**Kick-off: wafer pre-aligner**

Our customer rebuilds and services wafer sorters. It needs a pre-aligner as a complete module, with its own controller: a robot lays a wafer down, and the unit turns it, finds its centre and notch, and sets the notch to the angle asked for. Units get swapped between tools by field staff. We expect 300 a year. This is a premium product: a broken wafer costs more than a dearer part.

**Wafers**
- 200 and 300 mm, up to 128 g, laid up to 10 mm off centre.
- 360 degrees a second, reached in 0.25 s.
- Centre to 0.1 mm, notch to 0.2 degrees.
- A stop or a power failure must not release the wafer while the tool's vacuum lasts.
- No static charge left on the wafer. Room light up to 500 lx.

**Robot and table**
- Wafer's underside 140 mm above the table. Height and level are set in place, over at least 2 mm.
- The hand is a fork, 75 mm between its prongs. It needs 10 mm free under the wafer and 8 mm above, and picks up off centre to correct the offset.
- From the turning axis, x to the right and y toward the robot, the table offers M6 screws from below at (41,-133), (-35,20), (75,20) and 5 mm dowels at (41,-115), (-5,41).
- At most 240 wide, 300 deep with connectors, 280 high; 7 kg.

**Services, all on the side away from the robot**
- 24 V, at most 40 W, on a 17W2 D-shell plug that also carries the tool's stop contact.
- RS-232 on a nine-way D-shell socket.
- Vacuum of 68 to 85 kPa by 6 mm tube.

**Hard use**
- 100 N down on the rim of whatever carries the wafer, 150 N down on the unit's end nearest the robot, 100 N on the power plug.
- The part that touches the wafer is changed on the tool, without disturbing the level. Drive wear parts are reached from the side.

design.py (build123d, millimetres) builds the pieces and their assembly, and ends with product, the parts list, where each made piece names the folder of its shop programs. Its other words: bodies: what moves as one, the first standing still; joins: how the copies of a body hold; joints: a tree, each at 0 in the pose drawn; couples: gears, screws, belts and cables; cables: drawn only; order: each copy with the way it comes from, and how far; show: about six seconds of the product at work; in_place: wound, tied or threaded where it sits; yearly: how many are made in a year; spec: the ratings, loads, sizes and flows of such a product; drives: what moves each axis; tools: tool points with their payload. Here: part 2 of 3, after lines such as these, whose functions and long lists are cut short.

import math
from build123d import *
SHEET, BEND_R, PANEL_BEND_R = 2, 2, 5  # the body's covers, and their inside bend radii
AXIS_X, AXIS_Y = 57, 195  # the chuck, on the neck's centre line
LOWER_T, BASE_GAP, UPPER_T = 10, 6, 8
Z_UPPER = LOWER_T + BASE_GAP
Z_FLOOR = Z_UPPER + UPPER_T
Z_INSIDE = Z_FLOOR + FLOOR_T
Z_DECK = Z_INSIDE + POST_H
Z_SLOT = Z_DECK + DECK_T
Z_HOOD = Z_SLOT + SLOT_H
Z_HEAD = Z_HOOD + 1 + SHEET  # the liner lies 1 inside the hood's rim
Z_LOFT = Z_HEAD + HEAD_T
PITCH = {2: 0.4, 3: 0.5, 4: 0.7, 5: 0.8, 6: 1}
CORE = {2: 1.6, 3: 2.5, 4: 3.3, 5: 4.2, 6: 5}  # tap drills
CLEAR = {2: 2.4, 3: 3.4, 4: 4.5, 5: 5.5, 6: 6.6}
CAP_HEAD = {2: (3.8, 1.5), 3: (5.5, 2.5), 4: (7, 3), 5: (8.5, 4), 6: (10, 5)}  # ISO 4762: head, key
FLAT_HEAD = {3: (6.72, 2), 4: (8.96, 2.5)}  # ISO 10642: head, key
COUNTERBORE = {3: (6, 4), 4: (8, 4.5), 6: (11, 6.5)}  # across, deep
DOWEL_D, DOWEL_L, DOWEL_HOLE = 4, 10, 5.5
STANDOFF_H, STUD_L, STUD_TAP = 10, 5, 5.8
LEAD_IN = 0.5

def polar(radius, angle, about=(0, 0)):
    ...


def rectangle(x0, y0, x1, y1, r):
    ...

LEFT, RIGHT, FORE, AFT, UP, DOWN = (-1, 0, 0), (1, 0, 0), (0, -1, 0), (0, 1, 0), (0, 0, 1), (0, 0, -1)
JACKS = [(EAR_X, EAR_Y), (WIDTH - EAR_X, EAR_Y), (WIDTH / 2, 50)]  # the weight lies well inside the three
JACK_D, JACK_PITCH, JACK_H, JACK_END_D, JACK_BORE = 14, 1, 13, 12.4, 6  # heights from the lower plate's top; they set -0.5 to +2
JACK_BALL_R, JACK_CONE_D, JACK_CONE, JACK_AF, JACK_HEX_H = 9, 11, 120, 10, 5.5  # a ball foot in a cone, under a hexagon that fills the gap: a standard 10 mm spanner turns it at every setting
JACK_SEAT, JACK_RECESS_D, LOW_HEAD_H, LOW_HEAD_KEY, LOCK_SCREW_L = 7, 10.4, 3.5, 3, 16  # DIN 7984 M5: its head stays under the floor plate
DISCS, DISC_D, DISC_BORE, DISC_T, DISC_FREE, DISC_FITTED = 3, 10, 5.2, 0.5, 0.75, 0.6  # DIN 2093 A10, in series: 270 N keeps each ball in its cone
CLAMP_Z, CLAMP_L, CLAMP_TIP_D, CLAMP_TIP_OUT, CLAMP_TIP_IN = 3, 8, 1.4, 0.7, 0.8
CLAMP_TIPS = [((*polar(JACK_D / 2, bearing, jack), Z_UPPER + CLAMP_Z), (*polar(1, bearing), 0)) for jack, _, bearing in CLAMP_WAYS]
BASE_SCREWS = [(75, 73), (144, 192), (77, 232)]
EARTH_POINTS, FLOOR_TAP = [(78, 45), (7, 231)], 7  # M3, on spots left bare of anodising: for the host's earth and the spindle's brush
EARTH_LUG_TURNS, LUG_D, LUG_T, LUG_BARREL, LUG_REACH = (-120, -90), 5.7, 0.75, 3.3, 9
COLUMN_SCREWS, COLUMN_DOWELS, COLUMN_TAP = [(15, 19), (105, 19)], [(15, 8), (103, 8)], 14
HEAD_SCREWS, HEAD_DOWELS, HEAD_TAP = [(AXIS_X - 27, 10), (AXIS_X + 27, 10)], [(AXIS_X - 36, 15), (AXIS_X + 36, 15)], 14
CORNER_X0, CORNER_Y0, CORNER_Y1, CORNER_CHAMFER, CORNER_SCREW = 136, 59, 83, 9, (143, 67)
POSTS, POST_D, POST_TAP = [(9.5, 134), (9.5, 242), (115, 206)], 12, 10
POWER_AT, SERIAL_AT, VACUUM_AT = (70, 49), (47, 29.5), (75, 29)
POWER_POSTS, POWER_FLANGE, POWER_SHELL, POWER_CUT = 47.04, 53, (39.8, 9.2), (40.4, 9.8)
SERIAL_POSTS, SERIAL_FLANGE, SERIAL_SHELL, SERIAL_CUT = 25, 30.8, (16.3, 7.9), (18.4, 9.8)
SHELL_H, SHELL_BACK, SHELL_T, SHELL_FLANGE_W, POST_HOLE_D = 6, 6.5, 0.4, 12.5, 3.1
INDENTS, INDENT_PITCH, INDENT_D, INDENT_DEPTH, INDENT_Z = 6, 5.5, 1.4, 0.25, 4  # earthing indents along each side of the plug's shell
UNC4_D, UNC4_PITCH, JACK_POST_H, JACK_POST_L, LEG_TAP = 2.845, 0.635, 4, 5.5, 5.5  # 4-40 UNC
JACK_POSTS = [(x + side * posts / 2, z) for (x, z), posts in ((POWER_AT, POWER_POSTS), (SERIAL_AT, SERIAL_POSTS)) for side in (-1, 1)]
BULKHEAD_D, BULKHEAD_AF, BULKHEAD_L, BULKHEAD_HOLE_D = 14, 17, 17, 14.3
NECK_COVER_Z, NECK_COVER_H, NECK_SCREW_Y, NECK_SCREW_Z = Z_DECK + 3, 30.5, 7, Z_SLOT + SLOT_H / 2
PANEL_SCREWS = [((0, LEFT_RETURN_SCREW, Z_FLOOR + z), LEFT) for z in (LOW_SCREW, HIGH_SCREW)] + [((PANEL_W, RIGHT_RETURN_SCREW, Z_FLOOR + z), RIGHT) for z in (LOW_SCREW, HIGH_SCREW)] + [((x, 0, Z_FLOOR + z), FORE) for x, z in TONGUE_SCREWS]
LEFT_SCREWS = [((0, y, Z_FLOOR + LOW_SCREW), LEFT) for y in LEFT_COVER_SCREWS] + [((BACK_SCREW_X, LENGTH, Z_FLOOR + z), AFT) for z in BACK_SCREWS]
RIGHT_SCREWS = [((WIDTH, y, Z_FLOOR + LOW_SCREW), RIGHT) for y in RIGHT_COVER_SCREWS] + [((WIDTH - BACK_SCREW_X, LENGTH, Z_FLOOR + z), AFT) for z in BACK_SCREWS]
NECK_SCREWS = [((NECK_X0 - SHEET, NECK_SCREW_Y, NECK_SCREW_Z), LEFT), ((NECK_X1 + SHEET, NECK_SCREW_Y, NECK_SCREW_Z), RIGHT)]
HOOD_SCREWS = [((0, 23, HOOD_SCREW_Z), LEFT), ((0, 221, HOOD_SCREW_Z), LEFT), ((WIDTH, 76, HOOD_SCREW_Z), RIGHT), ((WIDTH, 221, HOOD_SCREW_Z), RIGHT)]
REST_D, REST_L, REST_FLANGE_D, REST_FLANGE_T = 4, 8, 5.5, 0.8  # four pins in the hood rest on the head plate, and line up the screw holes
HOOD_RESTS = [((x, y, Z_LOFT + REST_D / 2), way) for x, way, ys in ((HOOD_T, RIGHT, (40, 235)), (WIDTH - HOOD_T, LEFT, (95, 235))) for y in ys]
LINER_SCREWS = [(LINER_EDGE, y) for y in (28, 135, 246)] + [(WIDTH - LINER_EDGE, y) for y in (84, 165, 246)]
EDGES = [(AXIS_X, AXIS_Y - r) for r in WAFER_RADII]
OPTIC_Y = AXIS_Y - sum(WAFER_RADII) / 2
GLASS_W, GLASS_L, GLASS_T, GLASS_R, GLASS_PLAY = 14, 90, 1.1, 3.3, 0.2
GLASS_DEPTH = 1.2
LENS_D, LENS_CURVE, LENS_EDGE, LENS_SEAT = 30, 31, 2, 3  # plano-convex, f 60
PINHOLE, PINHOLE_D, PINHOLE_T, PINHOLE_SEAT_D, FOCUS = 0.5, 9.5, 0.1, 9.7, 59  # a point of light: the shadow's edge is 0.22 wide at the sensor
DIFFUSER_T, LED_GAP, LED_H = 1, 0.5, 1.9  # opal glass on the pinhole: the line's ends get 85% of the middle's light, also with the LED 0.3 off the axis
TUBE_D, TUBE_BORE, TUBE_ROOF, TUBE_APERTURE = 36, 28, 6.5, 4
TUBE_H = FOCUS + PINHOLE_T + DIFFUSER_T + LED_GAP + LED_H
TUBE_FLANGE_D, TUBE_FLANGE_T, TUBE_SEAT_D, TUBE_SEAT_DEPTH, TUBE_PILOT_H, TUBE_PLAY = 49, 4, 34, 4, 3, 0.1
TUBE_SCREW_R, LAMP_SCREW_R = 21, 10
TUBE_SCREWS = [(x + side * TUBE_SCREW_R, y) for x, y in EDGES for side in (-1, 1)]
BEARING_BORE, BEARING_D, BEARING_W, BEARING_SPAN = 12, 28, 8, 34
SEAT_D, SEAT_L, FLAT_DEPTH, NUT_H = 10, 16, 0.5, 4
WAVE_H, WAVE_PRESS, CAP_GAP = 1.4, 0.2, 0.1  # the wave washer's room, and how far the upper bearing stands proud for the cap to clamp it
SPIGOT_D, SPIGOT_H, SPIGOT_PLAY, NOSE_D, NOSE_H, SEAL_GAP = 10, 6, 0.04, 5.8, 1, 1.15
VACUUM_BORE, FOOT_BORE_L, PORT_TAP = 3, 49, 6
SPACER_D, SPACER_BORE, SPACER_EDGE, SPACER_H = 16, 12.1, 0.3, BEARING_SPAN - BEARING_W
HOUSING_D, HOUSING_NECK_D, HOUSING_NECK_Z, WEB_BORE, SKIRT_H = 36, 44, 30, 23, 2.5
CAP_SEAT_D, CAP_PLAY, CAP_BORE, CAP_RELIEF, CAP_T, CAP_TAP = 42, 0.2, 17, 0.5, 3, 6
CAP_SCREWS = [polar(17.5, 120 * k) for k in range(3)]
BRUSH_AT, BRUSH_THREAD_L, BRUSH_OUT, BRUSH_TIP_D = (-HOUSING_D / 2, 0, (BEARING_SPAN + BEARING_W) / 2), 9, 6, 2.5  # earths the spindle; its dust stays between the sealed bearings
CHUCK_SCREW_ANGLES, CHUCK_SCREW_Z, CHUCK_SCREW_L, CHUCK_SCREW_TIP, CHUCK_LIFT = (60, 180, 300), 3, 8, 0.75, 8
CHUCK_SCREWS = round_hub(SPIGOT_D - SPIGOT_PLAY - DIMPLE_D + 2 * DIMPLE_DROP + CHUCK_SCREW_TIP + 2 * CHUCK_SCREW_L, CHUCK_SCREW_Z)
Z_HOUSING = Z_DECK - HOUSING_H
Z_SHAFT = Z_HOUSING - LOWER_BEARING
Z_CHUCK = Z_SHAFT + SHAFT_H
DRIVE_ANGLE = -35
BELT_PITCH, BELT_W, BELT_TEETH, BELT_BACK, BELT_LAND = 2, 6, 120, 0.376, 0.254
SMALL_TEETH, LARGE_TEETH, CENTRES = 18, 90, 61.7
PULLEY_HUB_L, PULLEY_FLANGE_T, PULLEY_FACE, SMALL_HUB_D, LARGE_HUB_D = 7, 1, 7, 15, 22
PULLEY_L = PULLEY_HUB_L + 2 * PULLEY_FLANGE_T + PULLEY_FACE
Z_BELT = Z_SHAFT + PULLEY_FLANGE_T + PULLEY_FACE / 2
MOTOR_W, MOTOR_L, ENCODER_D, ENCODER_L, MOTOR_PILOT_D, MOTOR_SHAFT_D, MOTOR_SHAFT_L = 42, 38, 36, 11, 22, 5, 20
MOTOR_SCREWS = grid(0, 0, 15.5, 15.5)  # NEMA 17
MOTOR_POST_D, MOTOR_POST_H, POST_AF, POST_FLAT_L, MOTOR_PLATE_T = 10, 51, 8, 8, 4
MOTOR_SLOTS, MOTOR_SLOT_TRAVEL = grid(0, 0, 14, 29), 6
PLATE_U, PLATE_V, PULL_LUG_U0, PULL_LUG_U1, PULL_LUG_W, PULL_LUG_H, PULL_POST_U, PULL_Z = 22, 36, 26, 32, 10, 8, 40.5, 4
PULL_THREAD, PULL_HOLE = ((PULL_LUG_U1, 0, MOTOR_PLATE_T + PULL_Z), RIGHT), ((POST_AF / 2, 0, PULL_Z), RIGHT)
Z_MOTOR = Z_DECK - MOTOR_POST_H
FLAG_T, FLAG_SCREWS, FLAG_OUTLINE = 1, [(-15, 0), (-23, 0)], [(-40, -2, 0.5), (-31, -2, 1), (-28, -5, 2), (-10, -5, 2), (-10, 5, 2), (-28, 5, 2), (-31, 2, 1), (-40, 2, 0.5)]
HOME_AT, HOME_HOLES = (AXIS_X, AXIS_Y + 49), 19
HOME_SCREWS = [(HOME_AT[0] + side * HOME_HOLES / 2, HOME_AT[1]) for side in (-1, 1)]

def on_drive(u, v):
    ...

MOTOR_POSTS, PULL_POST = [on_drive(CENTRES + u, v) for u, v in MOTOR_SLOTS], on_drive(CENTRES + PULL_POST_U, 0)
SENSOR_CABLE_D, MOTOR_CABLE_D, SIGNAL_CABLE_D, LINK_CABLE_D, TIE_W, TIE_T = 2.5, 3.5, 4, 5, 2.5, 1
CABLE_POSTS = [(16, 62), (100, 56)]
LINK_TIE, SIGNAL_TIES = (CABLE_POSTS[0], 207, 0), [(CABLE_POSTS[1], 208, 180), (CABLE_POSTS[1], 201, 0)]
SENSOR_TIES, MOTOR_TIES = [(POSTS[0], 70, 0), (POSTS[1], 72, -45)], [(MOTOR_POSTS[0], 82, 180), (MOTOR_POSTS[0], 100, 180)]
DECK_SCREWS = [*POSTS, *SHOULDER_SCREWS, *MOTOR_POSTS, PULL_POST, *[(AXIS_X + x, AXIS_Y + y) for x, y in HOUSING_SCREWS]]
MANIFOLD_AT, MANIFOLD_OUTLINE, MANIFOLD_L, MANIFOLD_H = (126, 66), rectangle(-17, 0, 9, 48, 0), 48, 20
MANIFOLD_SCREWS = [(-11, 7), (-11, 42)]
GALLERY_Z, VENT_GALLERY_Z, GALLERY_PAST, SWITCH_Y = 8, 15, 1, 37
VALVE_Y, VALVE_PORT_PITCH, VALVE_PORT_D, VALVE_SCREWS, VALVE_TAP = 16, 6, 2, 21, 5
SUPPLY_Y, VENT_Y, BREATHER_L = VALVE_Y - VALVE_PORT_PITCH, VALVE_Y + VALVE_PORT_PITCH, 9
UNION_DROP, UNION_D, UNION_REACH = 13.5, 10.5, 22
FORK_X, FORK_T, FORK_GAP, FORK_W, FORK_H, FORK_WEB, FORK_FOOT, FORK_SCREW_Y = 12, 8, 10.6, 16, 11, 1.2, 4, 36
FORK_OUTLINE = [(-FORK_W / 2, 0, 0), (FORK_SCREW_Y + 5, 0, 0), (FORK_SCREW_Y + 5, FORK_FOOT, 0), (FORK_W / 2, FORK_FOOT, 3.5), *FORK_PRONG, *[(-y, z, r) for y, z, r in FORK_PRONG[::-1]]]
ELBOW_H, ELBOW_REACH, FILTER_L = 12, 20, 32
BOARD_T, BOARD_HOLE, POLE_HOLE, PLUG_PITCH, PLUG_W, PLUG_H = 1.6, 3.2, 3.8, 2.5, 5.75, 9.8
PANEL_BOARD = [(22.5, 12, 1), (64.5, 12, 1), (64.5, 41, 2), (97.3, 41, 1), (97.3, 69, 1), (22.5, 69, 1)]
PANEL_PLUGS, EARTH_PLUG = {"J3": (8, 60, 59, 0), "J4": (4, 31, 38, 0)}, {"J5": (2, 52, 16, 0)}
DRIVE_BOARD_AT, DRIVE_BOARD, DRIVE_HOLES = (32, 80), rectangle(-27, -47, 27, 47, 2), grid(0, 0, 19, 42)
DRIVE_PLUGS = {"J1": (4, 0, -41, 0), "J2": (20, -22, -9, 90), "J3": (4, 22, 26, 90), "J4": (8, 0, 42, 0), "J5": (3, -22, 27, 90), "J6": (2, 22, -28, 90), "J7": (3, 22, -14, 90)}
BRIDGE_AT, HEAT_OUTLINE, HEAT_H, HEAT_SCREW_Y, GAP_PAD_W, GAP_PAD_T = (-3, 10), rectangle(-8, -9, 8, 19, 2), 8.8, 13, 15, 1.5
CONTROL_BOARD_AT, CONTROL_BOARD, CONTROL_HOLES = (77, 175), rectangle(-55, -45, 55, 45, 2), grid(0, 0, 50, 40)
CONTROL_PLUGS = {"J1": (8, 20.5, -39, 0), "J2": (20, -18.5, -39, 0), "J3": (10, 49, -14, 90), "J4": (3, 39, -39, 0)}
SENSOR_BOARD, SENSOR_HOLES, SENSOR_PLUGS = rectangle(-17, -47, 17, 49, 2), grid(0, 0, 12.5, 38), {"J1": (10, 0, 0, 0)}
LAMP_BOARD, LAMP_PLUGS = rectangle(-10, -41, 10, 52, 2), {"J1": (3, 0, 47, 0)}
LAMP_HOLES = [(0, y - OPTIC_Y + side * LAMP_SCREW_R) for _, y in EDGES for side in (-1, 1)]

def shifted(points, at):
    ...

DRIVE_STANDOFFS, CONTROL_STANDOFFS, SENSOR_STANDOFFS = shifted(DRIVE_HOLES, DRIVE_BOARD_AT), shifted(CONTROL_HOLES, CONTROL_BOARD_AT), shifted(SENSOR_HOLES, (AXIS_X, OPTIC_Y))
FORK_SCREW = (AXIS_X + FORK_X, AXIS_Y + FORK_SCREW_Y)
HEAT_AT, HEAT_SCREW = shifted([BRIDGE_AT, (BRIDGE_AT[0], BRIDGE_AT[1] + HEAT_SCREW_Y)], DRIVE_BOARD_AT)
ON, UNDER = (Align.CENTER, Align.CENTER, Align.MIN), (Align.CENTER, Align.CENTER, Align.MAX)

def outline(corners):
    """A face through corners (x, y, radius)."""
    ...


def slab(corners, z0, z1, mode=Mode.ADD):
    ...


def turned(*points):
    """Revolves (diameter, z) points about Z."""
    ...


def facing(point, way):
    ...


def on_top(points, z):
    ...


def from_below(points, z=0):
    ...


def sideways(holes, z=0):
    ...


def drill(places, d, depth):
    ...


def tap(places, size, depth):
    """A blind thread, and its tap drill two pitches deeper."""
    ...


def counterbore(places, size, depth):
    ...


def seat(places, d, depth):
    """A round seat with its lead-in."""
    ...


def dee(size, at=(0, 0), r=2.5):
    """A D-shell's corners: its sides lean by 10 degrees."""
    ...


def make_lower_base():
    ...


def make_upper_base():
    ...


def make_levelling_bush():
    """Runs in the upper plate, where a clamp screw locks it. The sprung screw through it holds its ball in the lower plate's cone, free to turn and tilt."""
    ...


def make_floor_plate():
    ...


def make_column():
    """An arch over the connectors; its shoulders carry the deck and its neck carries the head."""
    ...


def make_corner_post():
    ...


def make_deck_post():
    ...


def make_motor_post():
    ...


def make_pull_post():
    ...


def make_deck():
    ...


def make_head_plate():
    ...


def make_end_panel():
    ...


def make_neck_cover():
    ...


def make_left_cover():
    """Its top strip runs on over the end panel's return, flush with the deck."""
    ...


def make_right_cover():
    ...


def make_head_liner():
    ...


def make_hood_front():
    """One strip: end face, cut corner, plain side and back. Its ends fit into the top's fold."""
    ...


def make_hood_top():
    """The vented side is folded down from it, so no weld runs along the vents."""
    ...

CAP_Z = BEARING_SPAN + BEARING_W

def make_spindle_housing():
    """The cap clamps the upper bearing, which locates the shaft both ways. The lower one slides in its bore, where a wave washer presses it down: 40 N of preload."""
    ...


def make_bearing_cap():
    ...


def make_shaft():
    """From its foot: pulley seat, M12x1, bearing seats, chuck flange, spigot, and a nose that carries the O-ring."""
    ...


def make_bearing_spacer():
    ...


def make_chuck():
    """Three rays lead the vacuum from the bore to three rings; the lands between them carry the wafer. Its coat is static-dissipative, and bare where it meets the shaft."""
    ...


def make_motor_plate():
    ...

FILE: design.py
def make_home_flag():
    with BuildPart() as flag:
        slab(FLAG_OUTLINE, 0, FLAG_T)
        drill(on_top(FLAG_SCREWS, FLAG_T), CLEAR[3], FLAG_T)
    return flag.part


# ---- Optics and vacuum
TUBE_OUTSIDE = [(TUBE_SEAT_D - TUBE_PLAY - 1, -TUBE_PILOT_H), (TUBE_SEAT_D - TUBE_PLAY, LEAD_IN - TUBE_PILOT_H), (TUBE_SEAT_D - TUBE_PLAY, 0), (TUBE_FLANGE_D, 0), (TUBE_FLANGE_D, TUBE_FLANGE_T - LEAD_IN), (TUBE_FLANGE_D - 1, TUBE_FLANGE_T), (TUBE_D, TUBE_FLANGE_T), (TUBE_D, TUBE_H - LEAD_IN), (TUBE_D - 1, TUBE_H)]
TUBE_INSIDE = [(PINHOLE_SEAT_D, TUBE_H), (PINHOLE_SEAT_D, FOCUS), (TUBE_APERTURE, FOCUS), (TUBE_APERTURE, TUBE_H - TUBE_ROOF), (TUBE_BORE, TUBE_H - TUBE_ROOF), (TUBE_BORE, LENS_SEAT), (LENS_D + TUBE_PLAY, LENS_SEAT), (LENS_D + TUBE_PLAY, 0.3 - TUBE_PILOT_H), (LENS_D + TUBE_PLAY + 0.6, -TUBE_PILOT_H)]


def make_lens_tube():
    """Holds a pinhole at the lens's focus, the diffuser on it."""
    with BuildPart() as tube:
        turned(*TUBE_OUTSIDE, *TUBE_INSIDE)
        drill(on_top([(-TUBE_SCREW_R, 0), (TUBE_SCREW_R, 0)], TUBE_FLANGE_T), CLEAR[3], TUBE_FLANGE_T)
        drill(on_top([(0, -LAMP_SCREW_R), (0, LAMP_SCREW_R)], TUBE_H), 3, TUBE_ROOF)
    return tube.part


VENT_MOUTH = (MANIFOLD_OUTLINE[0][0], VENT_Y, VENT_GALLERY_Z)
GALLERIES = [((0, 0, GALLERY_Z), FORE, SUPPLY_Y + GALLERY_PAST), ((0, MANIFOLD_L, GALLERY_Z), AFT, MANIFOLD_L - VALVE_Y + GALLERY_PAST), (VENT_MOUTH, LEFT, GALLERY_PAST - VENT_MOUTH[0]), ((0, SWITCH_Y, MANIFOLD_H), UP, MANIFOLD_H - GALLERY_Z)]
VALVE_PORTS = [((0, y), MANIFOLD_H - z) for y, z in ((SUPPLY_Y, GALLERY_Z), (VALVE_Y, GALLERY_Z), (VENT_Y, VENT_GALLERY_Z))]  # place and depth
VALVE_SCREW_HOLES = [(0, VALVE_Y + side * VALVE_SCREWS / 2) for side in (-1, 1)]


def make_manifold():
    """Supply gallery in front, chuck gallery behind, vent at the side. The valve joins the chuck to the supply, and to the vent only while its coil is on; the switch reads the chuck."""
    with BuildPart() as block:
        slab(MANIFOLD_OUTLINE, 0, MANIFOLD_H)
        for mouth, way, depth in GALLERIES:
            drill([facing(mouth, way)], CORE[5], depth)
            drill([facing(mouth, way)], 5, PORT_TAP)
        for port, depth in VALVE_PORTS:
            drill(on_top([port], MANIFOLD_H), VALVE_PORT_D, depth)
        tap(on_top(VALVE_SCREW_HOLES, MANIFOLD_H), 2, VALVE_TAP)
        counterbore(on_top(MANIFOLD_SCREWS, MANIFOLD_H), 4, MANIFOLD_H)
    return block.part


def make_union_fork():
    """Keeps the union's arm from turning, and leaves it free to follow the shaft. Its screw lies clear of the pulley."""
    with BuildPart() as fork:
        extrude(Plane.YZ * outline(FORK_OUTLINE), FORK_T / 2, both=True)
        drill([Pos(0, FORK_SCREW_Y, FORK_FOOT)], CLEAR[3], FORK_FOOT)
    return fork.part


# ---- Boards
def make_heat_block():
    """Leads the motor bridge's heat, 2.5 W at most with the chuck held fast, from under its board into the floor plate."""
    with BuildPart() as block:
        slab(HEAT_OUTLINE, 0, HEAT_H)
        counterbore([Pos(0, HEAT_SCREW_Y, HEAT_H)], 3, HEAT_H)
    return block.part


def board(corners, holes):
    with BuildPart() as laminate:
        slab(corners, 0, BOARD_T)
        drill(on_top(holes, BOARD_T), BOARD_HOLE, BOARD_T)
    return laminate.part


def make_panel_board():
    with BuildPart() as laminate:
        add(board(PANEL_BOARD, JACK_POSTS))
        drill(on_top(shifted(POWER_POLES, POWER_AT), BOARD_T), POLE_HOLE, BOARD_T)
    return laminate.part


def make_drive_board():
    return board(DRIVE_BOARD, DRIVE_HOLES)


def make_controller_board():
    return board(CONTROL_BOARD, CONTROL_HOLES)


def make_sensor_board():
    return board(SENSOR_BOARD, SENSOR_HOLES)


def make_lamp_board():
    return board(LAMP_BOARD, LAMP_HOLES)


# ---- Bought parts
def hexagon(af, z0, z1, mode=Mode.ADD):
    slab([(*polar(af / math.sqrt(3), 30 + 60 * k), 0) for k in range(6)], z0, z1, mode)


def rod(d, z0, z1, mode=Mode.ADD):
    with Locations((0, 0, z0)):
        Cylinder(d / 2, z1 - z0, align=ON, mode=mode)


def make_cap_screw(d, length):
    head, key = CAP_HEAD[d]
    with BuildPart() as screw:
        turned((0, -length), (0.8 * d, -length), (d, 0.1 * d - length), (d, 0), (head, 0), (head, 0.9 * d), (head - 0.2 * d, d), (0, d))
        hexagon(key, 0.45 * d, d, Mode.SUBTRACT)
    return screw.part


def make_lock_screw():
    """M5, with a low head."""
    head = CAP_HEAD[5][0]
    with BuildPart() as screw:
        turned((0, -LOCK_SCREW_L), (4, -LOCK_SCREW_L), (5, 0.5 - LOCK_SCREW_L), (5, 0), (head, 0), (head, LOW_HEAD_H - 0.4), (head - 0.8, LOW_HEAD_H), (0, LOW_HEAD_H))
        hexagon(LOW_HEAD_KEY, LOW_HEAD_H - 2.7, LOW_HEAD_H, Mode.SUBTRACT)
    return screw.part


def make_clamp_screw():
    """M3; the end of its brass tip lies on z = 0."""
    with BuildPart() as screw:
        rod(3, CLAMP_TIP_OUT, CLAMP_L)
        chamfer(screw.edges().filter_by(GeomType.CIRCLE), 0.3)
        rod(CLAMP_TIP_D, 0, CLAMP_TIP_OUT + CLAMP_TIP_IN, Mode.SUBTRACT)
        hexagon(1.5, CLAMP_L - 1.8, CLAMP_L, Mode.SUBTRACT)
    return screw.part


def make_clamp_tip():
    with BuildPart() as tip:
        rod(CLAMP_TIP_D, 0, CLAMP_TIP_OUT + CLAMP_TIP_IN)
        chamfer(tip.edges().sort_by(Axis.Z)[0], 0.1)
    return tip.part


def make_flat_screw(d, length):
    head, key = FLAT_HEAD[d]
    with BuildPart() as screw:
        turned((0, -length), (0.8 * d, -length), (d, 0.1 * d - length), (d, (d - head) / 2), (head, 0), (0, 0))
        hexagon(key, -0.44 * d, 0, Mode.SUBTRACT)
    return screw.part


def make_flange_screw():
    """M4 x 12."""
    with BuildPart() as screw:
        turned((0, -12), (3.2, -12), (4, -11.6), (4, 0), (8.8, 0), (8.8, 0.6), (7, 1.1), (0, 1.1))
        hexagon(7, 0.6, 4)
    return screw.part


def make_thin_nut(bore, af, height):
    with BuildPart() as nut:
        hexagon(af, 0, height)
        rod(bore, 0, height, Mode.SUBTRACT)
    return nut.part


def make_disc_spring():
    """Free, about its middle; the stack is screwed down to DISC_FITTED a disc."""
    with BuildPart() as disc:
        turned((DISC_D, -DISC_FREE / 2), (DISC_D, DISC_T - DISC_FREE / 2), (DISC_BORE, DISC_FREE / 2), (DISC_BORE, DISC_FREE / 2 - DISC_T))
    return disc.part


def make_hood_rest():
    with BuildPart() as pin:
        rod(REST_FLANGE_D, 0, REST_FLANGE_T)
        rod(REST_D, 0, REST_L)
    return pin.part


def make_earth_lug():
    """Its wire leaves along x."""
    barrel = facing((LUG_REACH, 0, LUG_BARREL / 2), RIGHT)
    with BuildPart() as lug:
        rod(LUG_D, 0, LUG_T)
        slab(rectangle(0, -1.4, 4.8, 1.4, 0), 0, LUG_T)
        with Locations(barrel):
            Cylinder(LUG_BARREL / 2, 4.8, align=UNDER)
        drill([barrel], LUG_BARREL - 2 * LUG_T, 4.8)
        rod(3.2, 0, LUG_T, Mode.SUBTRACT)
    return lug.part


def make_brush_holder():
    """Its hexagon bears on the housing at z = 0; spring and pigtail lie in its bore."""
    with BuildPart() as holder:
        rod(4, -BRUSH_THREAD_L, 0)
        hexagon(7, 0, 3)
        rod(3, 3, BRUSH_OUT)
        rod(BRUSH_TIP_D + 0.1, -BRUSH_THREAD_L, 1, Mode.SUBTRACT)
    return holder.part


def make_brush_tip():
    """As fitted: the spacer has pushed it in by half of its travel."""
    with BuildPart() as tip:
        rod(BRUSH_TIP_D, (SPACER_D - HOUSING_D) / 2, -BRUSH_THREAD_L / 2)
    return tip.part


def make_ring(outside, bore, height):
    with BuildPart() as ring:
        rod(outside, 0, height)
        rod(bore, 0, height, Mode.SUBTRACT)
    return ring.part


def make_dowel():
    with BuildPart() as dowel:
        rod(DOWEL_D, 0, DOWEL_L)
        chamfer(dowel.edges().filter_by(GeomType.CIRCLE), 0.4)
    return dowel.part


def make_standoff():
    with BuildPart() as standoff:
        hexagon(5.5, 0, STANDOFF_H)
        rod(3, -STUD_L, 0)
        rod(3, STANDOFF_H - 6, STANDOFF_H, Mode.SUBTRACT)
    return standoff.part


def make_wave_washer():
    wave = (WAVE_H + WAVE_PRESS - 0.3) / 2
    rims = [Edge.make_spline([(*polar(d / 2, a), wave + wave * math.cos(math.radians(3 * a))) for a in range(0, 360, 10)], periodic=True) for d in (23, 27.6)]
    with BuildPart() as washer:
        extrude(Face.make_surface_from_curves(*rims), amount=0.3, dir=UP)
    return washer.part


def make_shaft_nut():
    with BuildPart() as nut:
        turned((BEARING_BORE, 0), (22, 0), (22, NUT_H - 1.4), (17, NUT_H), (BEARING_BORE, NUT_H))
        with PolarLocations(11, 4):
            Box(4, 3, NUT_H, align=ON, mode=Mode.SUBTRACT)
    return nut.part


def make_o_ring():
    with BuildPart() as ring:
        Torus(3.75, 0.75)
    return ring.part


def pitch_radius(teeth):
    return teeth * BELT_PITCH / (2 * math.pi)


def make_pulley(teeth, bore, hub, holes=()):
    """Hub down; the set screw lies along x."""
    tip = pitch_radius(teeth) - BELT_LAND
    with BuildPart() as pulley:
        rod(hub, 0, PULLEY_HUB_L)
        for z in (PULLEY_HUB_L, PULLEY_L - PULLEY_FLANGE_T):
            rod(2 * tip + 4, z, z + PULLEY_FLANGE_T)
        with BuildSketch(Plane.XY.offset(PULLEY_HUB_L + PULLEY_FLANGE_T)):
            Circle(tip)
            with PolarLocations(tip, teeth):
                Polygon((0.3, 0.75), (-0.5, 0.55), (-0.78, 0.25), (-0.78, -0.25), (-0.5, -0.55), (0.3, -0.75), align=None, mode=Mode.SUBTRACT)
        extrude(amount=PULLEY_FACE)
        rod(bore, 0, PULLEY_L, Mode.SUBTRACT)
        drill([facing((hub / 2, 0, PULLEY_HUB_L / 2), RIGHT)], 3, hub / 2)
        if holes:
            drill(on_top(holes, PULLEY_L), 3, PULLEY_L - PULLEY_HUB_L)
    return pulley.part


def make_set_screw(length, tip):
    with BuildPart() as screw:
        turned((0, -length), (tip, -length), (3, (3 - tip) / 2 - length), (3, 0), (0, 0))
        hexagon(1.5, -2, 0, Mode.SUBTRACT)
    return screw.part


def make_belt():
    large, small = pitch_radius(LARGE_TEETH), pitch_radius(SMALL_TEETH)
    lean = math.asin((large - small) / CENTRES)
    wrap, run = large * (math.pi / 2 + lean), CENTRES * math.cos(lean)
    half = wrap + run + small * (math.pi / 2 - lean)

    def point(s, out):
        """s along the pitch line from the back of the large pulley, and out from it."""
        if s < wrap:
            return polar(large + out, 180 - math.degrees(s / large))
        if s < wrap + run:
            return polar(s - wrap, -math.degrees(lean), polar(large + out, 90 - math.degrees(lean)))
        return polar(small + out, math.degrees((half - s) / small), (CENTRES, 0))

    tooth = [(-0.68, 0), (-0.48, 0.47), (-0.21, 0.7), (0.21, 0.7), (0.48, 0.47), (0.68, 0)]
    places = [(2 * half * k / BELT_TEETH + u, depth) for k in range(BELT_TEETH // 2 + 1) for u, depth in tooth]
    side = [point(s, -BELT_LAND - depth) for s, depth in places if 0 < s < half]
    (x1, y1), (x2, y2) = point(wrap, BELT_BACK), point(wrap + run, BELT_BACK)
    with BuildPart() as belt:
        with BuildSketch(Plane.XY.offset(-BELT_W / 2)):
            with BuildLine():
                ThreePointArc((x1, y1), point(0, BELT_BACK), (x1, -y1))
                Line((x1, -y1), (x2, -y2))
                ThreePointArc((x2, -y2), point(half, BELT_BACK), (x2, y2))
                Line((x2, y2), (x1, y1))
            make_face()
            Polygon(*[(x, -y) for x, y in side], *side[::-1], align=None, mode=Mode.SUBTRACT)
        extrude(amount=BELT_W)
    return belt.part


def make_motor():
    """Its face lies on z = 0, and the shaft points down."""
    with BuildPart() as case:
        Box(MOTOR_W, MOTOR_W, MOTOR_L, align=ON)
        chamfer(case.edges().filter_by(Axis.Z), 4)
        rod(MOTOR_PILOT_D, -2, 0)
        rod(MOTOR_SHAFT_D + 0.06, -2, MOTOR_L - 2, Mode.SUBTRACT)
        rod(21, 6, MOTOR_L - 8, Mode.SUBTRACT)
        drill(from_below(MOTOR_SCREWS), 3, 5)
    return case.part


def make_encoder():
    with BuildPart() as encoder:
        rod(ENCODER_D, MOTOR_L, MOTOR_L + ENCODER_L)
        chamfer(encoder.edges().sort_by(Axis.Z)[-1], 1)
        slab(rectangle(-MOTOR_W / 2, -7, -ENCODER_D / 2 + 3, 7, 1), MOTOR_L, MOTOR_L + 7)
    return encoder.part


def make_motor_rotor():
    with BuildPart() as rotor:
        rod(MOTOR_SHAFT_D, -MOTOR_SHAFT_L, MOTOR_L - 2.1)
        rod(20, 6.1, MOTOR_L - 8.1)
        slab(rectangle(MOTOR_SHAFT_D / 2 - FLAT_DEPTH, -3, 3, 3, 0), -MOTOR_SHAFT_L, -5, Mode.SUBTRACT)
    return rotor.part


def make_home_sensor():
    with BuildPart() as sensor:
        slab(rectangle(-13, -3.5, 13, 3.5, 2), 0, 3)
        slab(rectangle(-3.3, -16, 3.3, 3.5, 0), 3, 16)
        slab(rectangle(-4, -16, 4, -7, 0), 7, 12, Mode.SUBTRACT)
        drill(on_top([(-HOME_HOLES / 2, 0), (HOME_HOLES / 2, 0)], 3), BOARD_HOLE, 3)
    return sensor.part


def port_stud():
    """An M5 stud with its hexagon on z = 0."""
    rod(5, -4, 0)
    hexagon(8, 0, 4)


def elbow(d, z, reach, tube):
    """A push-in elbow's body from z = 4.1; the tube enters along -x."""
    rod(d, 4.1, z + d / 2)
    with Locations(facing((0, 0, z), RIGHT)):
        Cylinder(d / 2 - 0.2, reach - 2.2, align=ON)
        Cylinder(tube / 2 + 1, reach, align=ON)
    with Locations(facing((reach, 0, z), RIGHT)):
        Cylinder(tube / 2 + 2, 1.1, align=UNDER)
    drill([facing((reach, 0, z), RIGHT)], tube + 0.2, 14)
    drill([facing((reach, 0, z), RIGHT)], 2.5, reach)


def make_union_stud():
    with BuildPart() as stud:
        port_stud()
        rod(5, 4, 10)
        rod(6.5, 7, 8)
        rod(2.5, -4, 10, Mode.SUBTRACT)
    return stud.part


def make_union_body():
    with BuildPart() as body:
        elbow(UNION_D, UNION_DROP, UNION_REACH, 4)
        rod(5.06, 4.1, 10.05, Mode.SUBTRACT)
        rod(6.6, 6.95, 8.05, Mode.SUBTRACT)
        rod(2.5, 4.1, UNION_DROP + 1, Mode.SUBTRACT)
    return body.part


def make_inlet_elbow():
    with BuildPart() as fitting:
        port_stud()
        rod(7, 4, 5)
        elbow(12, ELBOW_H, ELBOW_REACH, 6)
        rod(2.5, -4, ELBOW_H + 1, Mode.SUBTRACT)
    return fitting.part


def make_filter():
    with BuildPart() as unit:
        port_stud()
        rod(10, 4, FILTER_L - 2.2)
        rod(6, 4, FILTER_L)
        rod(8, FILTER_L - 1.1, FILTER_L)
        rod(2.5, -4, FILTER_L, Mode.SUBTRACT)
        rod(4.2, FILTER_L - 14, FILTER_L, Mode.SUBTRACT)
    return unit.part


def make_breather():
    with BuildPart() as breather:
        port_stud()
        turned((0, 4), (7, 4), (5.5, BREATHER_L), (0, BREATHER_L))
        rod(2.5, -4, BREATHER_L, Mode.SUBTRACT)
    return breather.part


def make_vacuum_switch():
    with BuildPart() as switch:
        port_stud()
        rod(12, 4, 22)
        chamfer(switch.edges().sort_by(Axis.Z)[-1], 1)
        rod(2, -4, 6, Mode.SUBTRACT)
    return switch.part


def make_valve():
    """Base-mounted, with its gasket. It is normally open, and off: the chuck's port is open to the supply and the vent is shut, so a wafer stays held without power."""
    with BuildPart() as valve:
        slab(rectangle(-5, -13, 5, 13, 1), 0, 8)
        slab(rectangle(-5, -7.5, 5, 7.5, 1), 8, 27)
        drill(on_top(shifted(VALVE_SCREW_HOLES, (0, -VALVE_Y)), 8), CLEAR[2], 8)
        drill(from_below(shifted([port for port, _ in VALVE_PORTS], (0, -VALVE_Y))), VALVE_PORT_D, 4)
        slab(rectangle(-1.2, -VALVE_PORT_PITCH - 1.2, 1.2, 1.2, 0), 3, 5.4, Mode.SUBTRACT)
    return valve.part


def make_bulkhead():
    """Its hexagon bears on the panel at z = 0; outside is +z."""
    with BuildPart() as union:
        turned((0, 0), (19.6, 0), (19.6, 3.8), (16.5, 4.8), (0, 4.8))
        hexagon(BULKHEAD_AF, 0, 4.8, Mode.INTERSECT)
        rod(13.5, 4.8, 6)
        rod(BULKHEAD_D, -BULKHEAD_L, 0)
        rod(4.5, -BULKHEAD_L, 6, Mode.SUBTRACT)
        rod(8, 2, 6, Mode.SUBTRACT)
        rod(9, 2, 3.5, Mode.SUBTRACT)
        rod(6.2, -BULKHEAD_L, -7, Mode.SUBTRACT)
        rod(6.2, -4, 6, Mode.SUBTRACT)
    return union.part


def make_bulkhead_collar():
    with BuildPart() as collar:
        turned((6.2, 2), (8, 2), (8.9, 3.5), (8, 3.5), (8, 6), (11.5, 6), (11.5, 8.6), (8.5, 8.6), (8.5, 10), (11.5, 10), (11.5, 12), (10.7, 12.5), (7, 12.5), (6.2, 12))
    return collar.part


def make_d_shell(size, flange, posts):
    """Its flange bears on the panel's back at z = 0; two tapped legs stand on the board, and lock into it by their pegs."""
    legs = [(-posts / 2, 0), (posts / 2, 0)]
    with BuildPart() as shell:
        slab(rectangle(-flange / 2, -SHELL_FLANGE_W / 2, flange / 2, SHELL_FLANGE_W / 2, 1), -0.8, 0)
        slab(dee(size), -SHELL_BACK, SHELL_H)
        with Locations(*legs):
            Cylinder(2.7, SHELL_BACK, align=UNDER)
            Cylinder(BOARD_HOLE / 2 - 0.05, SHELL_BACK + BOARD_T + 1, align=UNDER)
        slab(dee((size[0] - 2 * SHELL_T, size[1] - 2 * SHELL_T), r=2.1), -SHELL_BACK, SHELL_H, Mode.SUBTRACT)
        drill(on_top(legs, 0), UNC4_D, LEG_TAP)
    return shell.part


def make_power_shell():
    indents = [facing(((k - (INDENTS - 1) / 2) * INDENT_PITCH, way[1] * POWER_SHELL[1] / 2, INDENT_Z), way) for k in range(INDENTS) for way in (FORE, AFT)]
    with BuildPart() as shell:
        add(make_d_shell(POWER_SHELL, POWER_FLANGE, POWER_POSTS))
        with Locations(*indents):
            Cylinder(INDENT_D / 2 + SHELL_T, INDENT_DEPTH + SHELL_T, align=UNDER)
            Cone(INDENT_D / 4, INDENT_D / 2, INDENT_DEPTH, align=UNDER, mode=Mode.SUBTRACT)
    return shell.part


def make_power_contacts():
    with BuildPart() as insert:
        slab(dee((POWER_SHELL[0] - 2 * SHELL_T, POWER_SHELL[1] - 2 * SHELL_T), r=2.1), -SHELL_BACK, 0)
        with Locations(*POWER_PINS):
            Cylinder(0.5, 5, align=ON)
        with Locations(*POWER_POLES):
            Cylinder(1.8, 5.3, align=ON)
    return insert.part


def make_serial_insert():
    with BuildPart() as insert:
        slab(dee((SERIAL_SHELL[0] - 2 * SHELL_T, SERIAL_SHELL[1] - 2 * SHELL_T), r=2.1), -SHELL_BACK, SHELL_H)
        drill(on_top(SERIAL_PINS, SHELL_H), 1.2, 5)
    return insert.part


def pin_rows(wide, narrow):
    """D-shell contacts, on the wide and the narrow side of the D: 2.77 apart in two rows 2.84 apart."""
    return [((k - (n - 1) / 2) * 2.77, y) for n, y in ((wide, 1.42), (narrow, -1.42)) for k in range(n)]


POWER_PINS, POWER_POLES, SERIAL_PINS = pin_rows(7, 8), [(-14.6, 0), (14.6, 0)], pin_rows(5, 4)


def make_jack_post():
    with BuildPart() as post:
        hexagon(4.75, 0, JACK_POST_H)
        rod(UNC4_D, -JACK_POST_L, 0)
        seat([Pos(0, 0, JACK_POST_H)], UNC4_D, JACK_POST_H - 0.8)
    return post.part


def make_plug(ways):
    """A keyed 2.5 mm header with its plug in it, standing on z = 0."""
    length = (ways + 1) * PLUG_PITCH
    with BuildPart() as plug:
        Box(length, PLUG_W, 7, align=ON)
        Box(length - 1.7, PLUG_W - 1.6, PLUG_H, align=ON)
        with Locations((length / 2 - PLUG_PITCH, -PLUG_W / 2, PLUG_H), (PLUG_PITCH - length / 2, -PLUG_W / 2, PLUG_H)):
            Box(1, 1, 3, align=(Align.CENTER, Align.MIN, Align.MAX))
        drill(on_top([((k - (ways - 1) / 2) * PLUG_PITCH, 0) for k in range(ways)], PLUG_H), 1.7, 1)
    return plug.part


def make_gap_pad():
    """Free; the board squeezes it by a fifth."""
    with BuildPart() as pad:
        Box(GAP_PAD_W, GAP_PAD_W, GAP_PAD_T, align=ON)
    return pad.part

def make_cable_tie(post_d, cable_d):
    """One loop round the post, and one across it round the cable."""
    with BuildPart() as tie:
        Cylinder(post_d / 2 + TIE_T, TIE_W)
        with Locations((0, post_d / 2 + 2)):
            Box(4, 3.5, 4.5)
        Cylinder(post_d / 2, TIE_W, mode=Mode.SUBTRACT)
        with Locations(facing(((post_d + cable_d) / 2 + TIE_T, 0, 0), AFT)):
            Cylinder(cable_d / 2 + 0.8, TIE_W)
            Cylinder(cable_d / 2 + 0.1, post_d, mode=Mode.SUBTRACT)
    return tie.part


def make_line_sensor():
    """24-pin package with a window, 28.7 of pixels along y."""
    with BuildPart() as chip:
        slab(rectangle(-4.85, -20.8, 4.85, 20.8, 0), 1, 4.2)
        slab(rectangle(-2.5, -16, 2.5, 16, 0), 4, 4.2, Mode.SUBTRACT)
        with GridLocations(10.16, 2.54, 2, 12):
            Box(0.5, 0.6, 2.5, align=ON)
    return chip.part


def make_lens():
    """Its flat side lies on z = 0 and faces the lamp."""
    sag = LENS_CURVE - math.sqrt(LENS_CURVE ** 2 - (LENS_D / 2) ** 2)
    with BuildPart() as lens:
        with BuildSketch(Plane.XZ):
            with BuildLine():
                Polyline((0, -LENS_EDGE - sag), (0, 0), (LENS_D / 2, 0), (LENS_D / 2, -LENS_EDGE))
                RadiusArc((LENS_D / 2, -LENS_EDGE), (0, -LENS_EDGE - sag), LENS_CURVE)
            make_face()
        revolve(axis=Axis.Z)
    return lens.part


def make_diffuser():
    with BuildPart() as disc:
        rod(PINHOLE_D, 0, DIFFUSER_T)
    return disc.part


def make_window():
    with BuildPart() as glass:
        slab(rectangle(-GLASS_W / 2, -GLASS_L / 2, GLASS_W / 2, GLASS_L / 2, GLASS_R), 0, GLASS_T)
    return glass.part


# ---- Places
FLIP = Rot(0, 180, 0)
AXIS = Pos(AXIS_X, AXIS_Y)
SPINDLE = AXIS * Rot(0, 0, DRIVE_ANGLE)
MOTOR = SPINDLE * Pos(CENTRES, 0, Z_MOTOR)
PANEL = Pos(0, 0, Z_FLOOR) * Rot(90, 0, 0)  # x along the panel, y up, z outward
MANIFOLD = Pos(*MANIFOLD_AT, Z_INSIDE)
INLET = MANIFOLD * Pos(0, 0, GALLERY_Z) * Rot(90, 0, 180)
OUTLET = MANIFOLD * facing((0, MANIFOLD_L, GALLERY_Z), AFT)
BRUSH = AXIS * Pos(0, 0, Z_HOUSING) * facing(BRUSH_AT, LEFT)
EARTH_LUGS = [Pos(*point, Z_INSIDE) * Rot(0, 0, turn) for point, turn in zip(EARTH_POINTS, EARTH_LUG_TURNS)]
UNION = AXIS * Pos(0, 0, Z_SHAFT) * Rot(180, 0, 0)
LARGE_PULLEY = SPINDLE * Pos(0, 0, Z_SHAFT + PULLEY_L) * Rot(180, 0, 0)
SMALL_PULLEY = SPINDLE * Pos(CENTRES, 0, Z_SHAFT - PULLEY_HUB_L)
ON_PANEL_BOARD = PANEL * Pos(0, 0, -SHEET - SHELL_BACK - BOARD_T)
ON_DRIVE_BOARD = Pos(*DRIVE_BOARD_AT, Z_INSIDE + STANDOFF_H)
ON_CONTROL_BOARD = Pos(*CONTROL_BOARD_AT, Z_LOFT + STANDOFF_H)
ON_SENSOR_BOARD = Pos(AXIS_X, OPTIC_Y, Z_DECK - STANDOFF_H) * FLIP
ON_LAMP_BOARD = Pos(AXIS_X, OPTIC_Y, Z_LOFT + TUBE_H + BOARD_T) * FLIP
# Every plug: its ways, its board, and its place
PLUGS = {f"{name} {ref}": (ways, name + " board-1", place * Pos(x, y) * Rot(0, 0, turn) * side)
         for name, place, plugs, side in (("Panel", ON_PANEL_BOARD, PANEL_PLUGS, Pos(0, 0, -PLUG_W / 2) * Rot(-90, 0, 0)), ("Panel", ON_PANEL_BOARD, EARTH_PLUG, FLIP), ("Drive", ON_DRIVE_BOARD, DRIVE_PLUGS, Pos(0, 0, BOARD_T)),
                                          ("Controller", ON_CONTROL_BOARD, CONTROL_PLUGS, Pos(0, 0, BOARD_T)), ("Sensor", ON_SENSOR_BOARD, SENSOR_PLUGS, Pos(0, 0, BOARD_T)), ("Lamp", ON_LAMP_BOARD, LAMP_PLUGS, FLIP))
         for ref, (ways, x, y, turn) in plugs.items()}
PLUG_SIZES = sorted({ways for ways, _, _ in PLUGS.values()})


def plugs_of(ways):
    return [name for name, plug in PLUGS.items() if plug[0] == ways]


def placed(shape, places):
    return [place * shape for place in places]


def on_posts(ties):
    return [Pos(*post, z) * Rot(0, 0, bearing) for post, z, bearing in ties]


def plug_copies(ways):
    return placed(make_plug(ways), [PLUGS[name][2] for name in plugs_of(ways)])


if __name__ == "__main__":
    m3x6, m3x8, m3x10 = make_cap_screw(3, 6), make_cap_screw(3, 8), make_cap_screw(3, 10)
    cover_screw = make_flat_screw(3, 8)
    bearings = [AXIS * Pos(0, 0, Z_HOUSING + z) for z in (BEARING_SPAN, 0)]
    assembly = Compound(children=[
        Pos(0, 0, Z_FLOOR) * make_floor_plate(),  # Floor plate-1
        make_lower_base(),  # Lower base-1
        Pos(0, 0, Z_UPPER) * make_upper_base(),  # Upper base-1
        *placed(make_levelling_bush(), on_top(JACKS, LOWER_T)),  # Levelling bush
        *placed(make_clamp_screw(), sideways(CLAMP_TIPS)),  # Clamp screw
        *placed(make_clamp_tip(), sideways(CLAMP_TIPS)),  # Clamp tip
        *placed(make_disc_spring(), [p * Rot(180 * k, 0, 0) for k in range(DISCS) for p in on_top(JACKS, LOWER_T + JACK_SEAT + (k + 0.5) * DISC_FITTED)]),  # Disc spring
        *placed(make_lock_screw(), on_top(JACKS, LOWER_T + JACK_SEAT + DISCS * DISC_FITTED)),  # Lock screw
        *placed(make_cap_screw(4, 16), from_below(BASE_SCREWS, Z_UPPER)),  # Base screw
        Pos(0, 0, Z_INSIDE) * make_column(),  # Column-1
        Pos(0, 0, Z_INSIDE) * make_corner_post(),  # Corner post-1
        *placed(make_dowel(), on_top(COLUMN_DOWELS, Z_INSIDE - DOWEL_L / 2) + on_top(HEAD_DOWELS, Z_HEAD - DOWEL_L / 2) + on_top([CORNER_SCREW], Z_DECK - DOWEL_L / 2)),  # Dowel
        *placed(make_cap_screw(6, 16), from_below([*COLUMN_SCREWS, CORNER_SCREW], Z_FLOOR + COUNTERBORE[6][1])),  # Column screw
        *placed(make_deck_post(), on_top(POSTS, Z_INSIDE)),  # Deck post
        *placed(make_cap_screw(4, 12), from_below(POSTS, Z_FLOOR + COUNTERBORE[4][1])),  # Post screw
        Pos(0, 0, Z_DECK) * make_deck(),  # Deck-1
        *placed(make_flat_screw(4, 16), on_top(DECK_SCREWS, Z_SLOT)),  # Deck screw
        *placed(make_window(), [Pos(AXIS_X, OPTIC_Y, z) for z in (Z_SLOT - GLASS_DEPTH, Z_HEAD + GLASS_DEPTH - GLASS_T)]),  # Window
        AXIS * Pos(0, 0, Z_HOUSING) * make_spindle_housing(),  # Spindle housing-1
        *placed(make_ring(BEARING_D, 17.7, BEARING_W), bearings),  # Bearing outer ring
        *placed(make_ring(17.1, BEARING_BORE, BEARING_W), bearings),  # Bearing inner ring
        AXIS * Pos(0, 0, Z_HOUSING + BEARING_W) * make_wave_washer(),  # Wave washer-1
        AXIS * Pos(0, 0, Z_HOUSING + BEARING_W) * make_bearing_spacer(),  # Bearing spacer-1
        AXIS * Pos(0, 0, Z_HOUSING + CAP_Z) * make_bearing_cap(),  # Bearing cap-1
        *placed(m3x8, on_top(shifted(CAP_SCREWS, (AXIS_X, AXIS_Y)), Z_HOUSING + CAP_Z + CAP_T)),  # Cap screw
        BRUSH * make_brush_holder(),  # Brush holder-1
        BRUSH * make_brush_tip(),  # Brush tip-1
        *placed(make_earth_lug(), EARTH_LUGS),  # Earth lug
        *placed(m3x6, on_top(EARTH_POINTS, Z_INSIDE + LUG_T)),  # Earth screw
        SPINDLE * Pos(0, 0, Z_SHAFT) * make_shaft(),  # Shaft-1
        SPINDLE * Pos(0, 0, Z_HOUSING - NUT_H) * make_shaft_nut(),  # Shaft nut-1
        AXIS * Pos(0, 0, Z_CHUCK + SPIGOT_H + SEAL_GAP / 2) * make_o_ring(),  # O-ring-1
        SPINDLE * Pos(0, 0, Z_CHUCK) * make_chuck(),  # Chuck-1
        *placed(make_set_screw(CHUCK_SCREW_L, CHUCK_SCREW_TIP), [SPINDLE * Pos(0, 0, Z_CHUCK) * p for p in sideways(CHUCK_SCREWS)]),  # Chuck screw
        LARGE_PULLEY * make_pulley(LARGE_TEETH, SEAT_D, LARGE_HUB_D, FLAG_SCREWS),  # Large pulley-1
        SMALL_PULLEY * make_pulley(SMALL_TEETH, MOTOR_SHAFT_D, SMALL_HUB_D),  # Small pulley-1
        *placed(make_set_screw(5, 2.3), [pulley * facing((d / 2 - FLAT_DEPTH + 5, 0, PULLEY_HUB_L / 2), RIGHT) for pulley, d in ((LARGE_PULLEY, SEAT_D), (SMALL_PULLEY, MOTOR_SHAFT_D))]),  # Set screw
        SPINDLE * Pos(0, 0, Z_BELT) * make_belt(),  # Belt-1
        SPINDLE * Pos(0, 0, Z_SHAFT - FLAG_T) * make_home_flag(),  # Home flag-1
        *placed(m3x6, [SPINDLE * p for p in from_below(FLAG_SCREWS, Z_SHAFT - FLAG_T)]),  # Flag screw
        MOTOR * make_motor(),  # Motor-1
        MOTOR * make_encoder(),  # Encoder-1
        MOTOR * make_motor_rotor(),  # Motor rotor-1
        MOTOR * Pos(0, 0, -MOTOR_PLATE_T) * make_motor_plate(),  # Motor plate-1
        *placed(cover_screw, [MOTOR * p for p in from_below(MOTOR_SCREWS, -MOTOR_PLATE_T)]),  # Motor screw
        *placed(make_motor_post(), [MOTOR * p for p in on_top(MOTOR_SLOTS, 0)]),  # Motor post
        *placed(make_flange_screw(), from_below(MOTOR_POSTS, Z_MOTOR - MOTOR_PLATE_T)),  # Tension screw
        MOTOR * Pos(PULL_POST_U, 0) * make_pull_post(),  # Pull post-1
        MOTOR * Pos(PULL_POST_U, 0) * facing(*PULL_HOLE) * make_cap_screw(3, 20),  # Pull screw-1
        UNION * make_union_stud(),  # Union stud-1
        UNION * make_union_body(),  # Union body-1
        AXIS * Pos(FORK_X, 0, Z_INSIDE) * make_union_fork(),  # Union fork-1
        Pos(*FORK_SCREW, Z_INSIDE + FORK_FOOT) * m3x10,  # Fork screw-1
        Pos(*HEAT_AT, Z_INSIDE) * make_heat_block(),  # Heat block-1
        Pos(*HEAT_SCREW, Z_INSIDE + HEAT_H - COUNTERBORE[3][1]) * m3x10,  # Block screw-1
        Pos(*HEAT_AT, Z_INSIDE + HEAT_H) * make_gap_pad(),  # Gap pad-1
        Pos(*HOME_AT, Z_INSIDE + STANDOFF_H) * make_home_sensor(),  # Home sensor-1
        *placed(m3x8, on_top(HOME_SCREWS, Z_INSIDE + STANDOFF_H + 3)),  # Sensor screw
        MANIFOLD * make_manifold(),  # Manifold-1
        *placed(make_cap_screw(4, 25), [MANIFOLD * p for p in on_top(MANIFOLD_SCREWS, MANIFOLD_H - COUNTERBORE[4][1])]),  # Manifold screw
        MANIFOLD * Pos(0, VALVE_Y, MANIFOLD_H) * make_valve(),  # Valve-1
        *placed(make_cap_screw(2, 12), [MANIFOLD * p for p in on_top(VALVE_SCREW_HOLES, MANIFOLD_H + 8)]),  # Valve screw
        MANIFOLD * Pos(0, SWITCH_Y, MANIFOLD_H) * make_vacuum_switch(),  # Vacuum switch-1
        MANIFOLD * facing(VENT_MOUTH, LEFT) * make_breather(),  # Breather-1
        INLET * make_inlet_elbow(),  # Inlet elbow-1
        OUTLET * make_filter(),  # Filter-1
        *placed(make_standoff(), on_top(DRIVE_STANDOFFS + HOME_SCREWS, Z_INSIDE) + from_below(SENSOR_STANDOFFS, Z_DECK) + on_top(CONTROL_STANDOFFS, Z_LOFT)),  # Standoff
        ON_PANEL_BOARD * make_panel_board(),  # Panel board-1
        ON_DRIVE_BOARD * make_drive_board(),  # Drive board-1
        ON_SENSOR_BOARD * make_sensor_board(),  # Sensor board-1
        ON_CONTROL_BOARD * make_controller_board(),  # Controller board-1
        ON_LAMP_BOARD * make_lamp_board(),  # Lamp board-1
        *placed(m3x6, [place * p for place, holes in ((ON_DRIVE_BOARD, DRIVE_HOLES), (ON_SENSOR_BOARD, SENSOR_HOLES), (ON_CONTROL_BOARD, CONTROL_HOLES)) for p in on_top(holes, BOARD_T)]),  # Board screw
        *placed(m3x6, [ON_LAMP_BOARD * p for p in from_below(LAMP_HOLES)]),  # Lamp screw
        *plug_copies(2),  # Plug 2-way
        *plug_copies(3),  # Plug 3-way
        *plug_copies(4),  # Plug 4-way
        *plug_copies(8),  # Plug 8-way
        *plug_copies(10),  # Plug 10-way
        *plug_copies(20),  # Plug 20-way
        *placed(make_cable_tie(POST_D, SENSOR_CABLE_D), on_posts(SENSOR_TIES)),  # Sensor cable tie
        *placed(make_cable_tie(MOTOR_POST_D, MOTOR_CABLE_D), on_posts(MOTOR_TIES)),  # Motor cable tie
        *placed(make_motor_post(), on_top(CABLE_POSTS, Z_LOFT)),  # Cable post
        *placed(make_flat_screw(4, 16), from_below(CABLE_POSTS, Z_HEAD)),  # Cable post screw
        *placed(make_cable_tie(MOTOR_POST_D, LINK_CABLE_D), on_posts([LINK_TIE])),  # Link cable tie
        *placed(make_cable_tie(MOTOR_POST_D, SIGNAL_CABLE_D), on_posts(SIGNAL_TIES)),  # Signal cable tie
        *placed(make_line_sensor(), on_top(EDGES, Z_DECK - STANDOFF_H)),  # Line sensor
        Pos(0, 0, Z_HEAD) * make_head_plate(),  # Head plate-1
        *placed(make_cap_screw(5, 20), on_top(HEAD_SCREWS, Z_LOFT)),  # Head screw
        Pos(0, 0, Z_HEAD - SHEET) * make_head_liner(),  # Head liner-1
        *placed(cover_screw, from_below(LINER_SCREWS, Z_HEAD - SHEET)),  # Liner screw
        *placed(make_lens_tube(), on_top(EDGES, Z_LOFT)),  # Lens tube
        *placed(make_lens(), on_top(EDGES, Z_LOFT + LENS_SEAT)),  # Lens
        *placed(make_ring(PINHOLE_D, PINHOLE, PINHOLE_T), on_top(EDGES, Z_LOFT + FOCUS)),  # Pinhole
        *placed(make_diffuser(), on_top(EDGES, Z_LOFT + FOCUS + PINHOLE_T)),  # Diffuser
        *placed(m3x10, on_top(TUBE_SCREWS, Z_LOFT + TUBE_FLANGE_T)),  # Tube screw
        Pos(0, 0, NECK_COVER_Z) * make_neck_cover(),  # Neck cover-1
        *placed(cover_screw, sideways(NECK_SCREWS)),  # Neck screw
        Pos(0, 0, Z_FLOOR) * make_end_panel(),  # End panel-1
        *placed(cover_screw, sideways(PANEL_SCREWS)),  # Panel screw
        PANEL * Pos(*POWER_AT, -SHEET) * make_power_shell(),  # Power shell-1
        PANEL * Pos(*POWER_AT, -SHEET) * make_power_contacts(),  # Power contacts-1
        PANEL * Pos(*SERIAL_AT, -SHEET) * make_d_shell(SERIAL_SHELL, SERIAL_FLANGE, SERIAL_POSTS),  # Serial shell-1
        PANEL * Pos(*SERIAL_AT, -SHEET) * make_serial_insert(),  # Serial insert-1
        *placed(make_jack_post(), [PANEL * p for p in on_top(JACK_POSTS, 0)]),  # Jack post
        PANEL * Pos(*VACUUM_AT) * make_bulkhead(),  # Bulkhead-1
        PANEL * Pos(*VACUUM_AT) * make_bulkhead_collar(),  # Bulkhead collar-1
        PANEL * Pos(*VACUUM_AT, -SHEET - 4) * make_thin_nut(BULKHEAD_D, BULKHEAD_AF, 4),  # Bulkhead nut-1
        Pos(0, 0, Z_FLOOR) * make_left_cover(),  # Left cover-1
        Pos(0, 0, Z_FLOOR) * make_right_cover(),  # Right cover-1
        *placed(cover_screw, sideways(LEFT_SCREWS + RIGHT_SCREWS)),  # Cover screw
        Pos(0, 0, Z_HOOD) * make_hood_front(),  # Hood front-1
        Pos(0, 0, Z_HOOD) * make_hood_top(),  # Hood top-1
        *placed(make_hood_rest(), sideways(HOOD_RESTS)),  # Hood rest
        *placed(cover_screw, sideways(HOOD_SCREWS)),  # Hood screw
    ])


# ---- The product
def made(name, material, finish, **more):
    return {name: {"folder": name.lower().replace(" ", "_"), "material": material, "finish": finish, **more}}


def bought(name, material, finish, grams, *threads, **more):
    return {"bought": name, "material": material, "finish": finish, "grams": grams, **({"threads": list(threads)} if threads else {}), **more}


def screw(name):
    return {"bought": name, "finish": "stainless steel"}


def thread(male, d, start, end, pitch=None):
    return {"male": male, "d": d, "pitch": pitch or PITCH[d], "from": start, "to": end}


def copies(name, last, first=1):
    return [f"{name}-{k}" for k in range(first, last + 1)]


def put(names, way=None, travel=30):
    return {"put": [names] if isinstance(names, str) else names, **({"from": way, "travel": travel} if way else {})}


def plug_name(name):
    ways = PLUGS[name][0]
    return f"Plug {ways}-way-{plugs_of(ways).index(name) + 1}"


def plugs_on(name):
    return [plug_name(plug) for plug in PLUGS if plug.startswith(name)]


def at_plug(name, leaving):
    """A cable's end in that plug."""
    place = PLUGS[name][2]
    top, way = (place * Pos(0, 0, PLUG_H)).position, Plane(place).z_dir
    return tuple(top), tuple(way if leaving else -way)


def at_lug(place):
    """A lead's end in that lug."""
    return tuple((place * Pos(LUG_REACH, 0, LUG_BARREL / 2)).position), tuple(-Plane(place).x_dir)


def in_tie(tie, across):
    """A cable's place in that tie, running toward the open end; across is the post's and the cable's diameters together."""
    post, z, bearing = tie
    return (*polar(across / 2 + TIE_T, bearing, post), z), (*polar(1, (bearing + 90) % 180), 0)


def cable(d, finish, *points):
    return {"d": d, "finish": finish, "through": [["frame", list(point), list(way)] for point, way in points]}


def leads(finishes, *points):
    """Single wires side by side."""
    return [cable(1.2, finish, *[((x, y + 1.4 * (k - (len(finishes) - 1) / 2), z), way) for (x, y, z), way in points]) for k, finish in enumerate(finishes)]


PLATE, SHEET_ALLOY, STAINLESS, TURNED_STAINLESS = "aluminium 6061-T6", "aluminium 5052-H32", "stainless steel 304", "stainless steel 303"
CREAM = "#dedac0 paint"
SERVO = "brushless servo motor 42 mm, 24 V 25 W, 0.06 N m, with Hall sensors and 1000-line encoder"
EARTHING_BRUSH = "shaft earthing brush M4, sprung silver-graphite tip, 2 mm travel, 1 N, with lead"
CLAMP_SCREW = "set screw with brass tip M3 x 8, socket 1.5"
ROTARY_UNION = "push-in rotary union M5, 4 mm tube, for vacuum, with FKM seal"
BULKHEAD = "push-in bulkhead union M14x1, 6 mm tube"
POWER_PLUG, SERIAL_SOCKET = "D-sub 17W2 plug, board mount, 20 A poles", "D-sub DE-9 socket, board mount"
M5_STUD = thread(True, 5, [0, 0, 0], [0, 0, -4])
BELT_WAY = [*polar(1, DRIVE_ANGLE), 0]
MOTOR_XY = on_drive(CENTRES, 0)
RATIO = LARGE_TEETH / SMALL_TEETH
GREY, BLACK, RED, BLUE, GREEN = "grey plastic", "black rubber", "red plastic", "#3a78d8 plastic", "#6fae2a plastic"

product = {
    "name": "Wafer pre-aligner",
    "yearly": 300,
    "pieces": {
        **made("Floor plate", PLATE, "aluminium"),
        **made("Lower base", PLATE, "aluminium"),
        **made("Upper base", PLATE, "aluminium", threads=[thread(False, JACK_D, [x, y, UPPER_T], [x, y, 0], JACK_PITCH) for x, y in JACKS]),
        **made("Levelling bush", TURNED_STAINLESS, "blackened steel", threads=[thread(True, JACK_D, [0, 0, JACK_HEX_H], [0, 0, JACK_H], JACK_PITCH)]),
        **made("Column", PLATE, "aluminium"),
        **made("Corner post", PLATE, "aluminium"),
        **made("Deck post", PLATE, "aluminium"),
        **made("Deck", PLATE, CREAM),
        **made("Spindle housing", PLATE, "aluminium"),
        **made("Bearing cap", PLATE, "aluminium"),
        **made("Bearing spacer", TURNED_STAINLESS, "stainless steel"),
        **made("Shaft", TURNED_STAINLESS, "stainless steel"),
        **made("Chuck", PLATE, "dark grey anodised aluminium"),
        **made("Home flag", STAINLESS, "stainless steel"),
        **made("Motor plate", PLATE, "aluminium"),
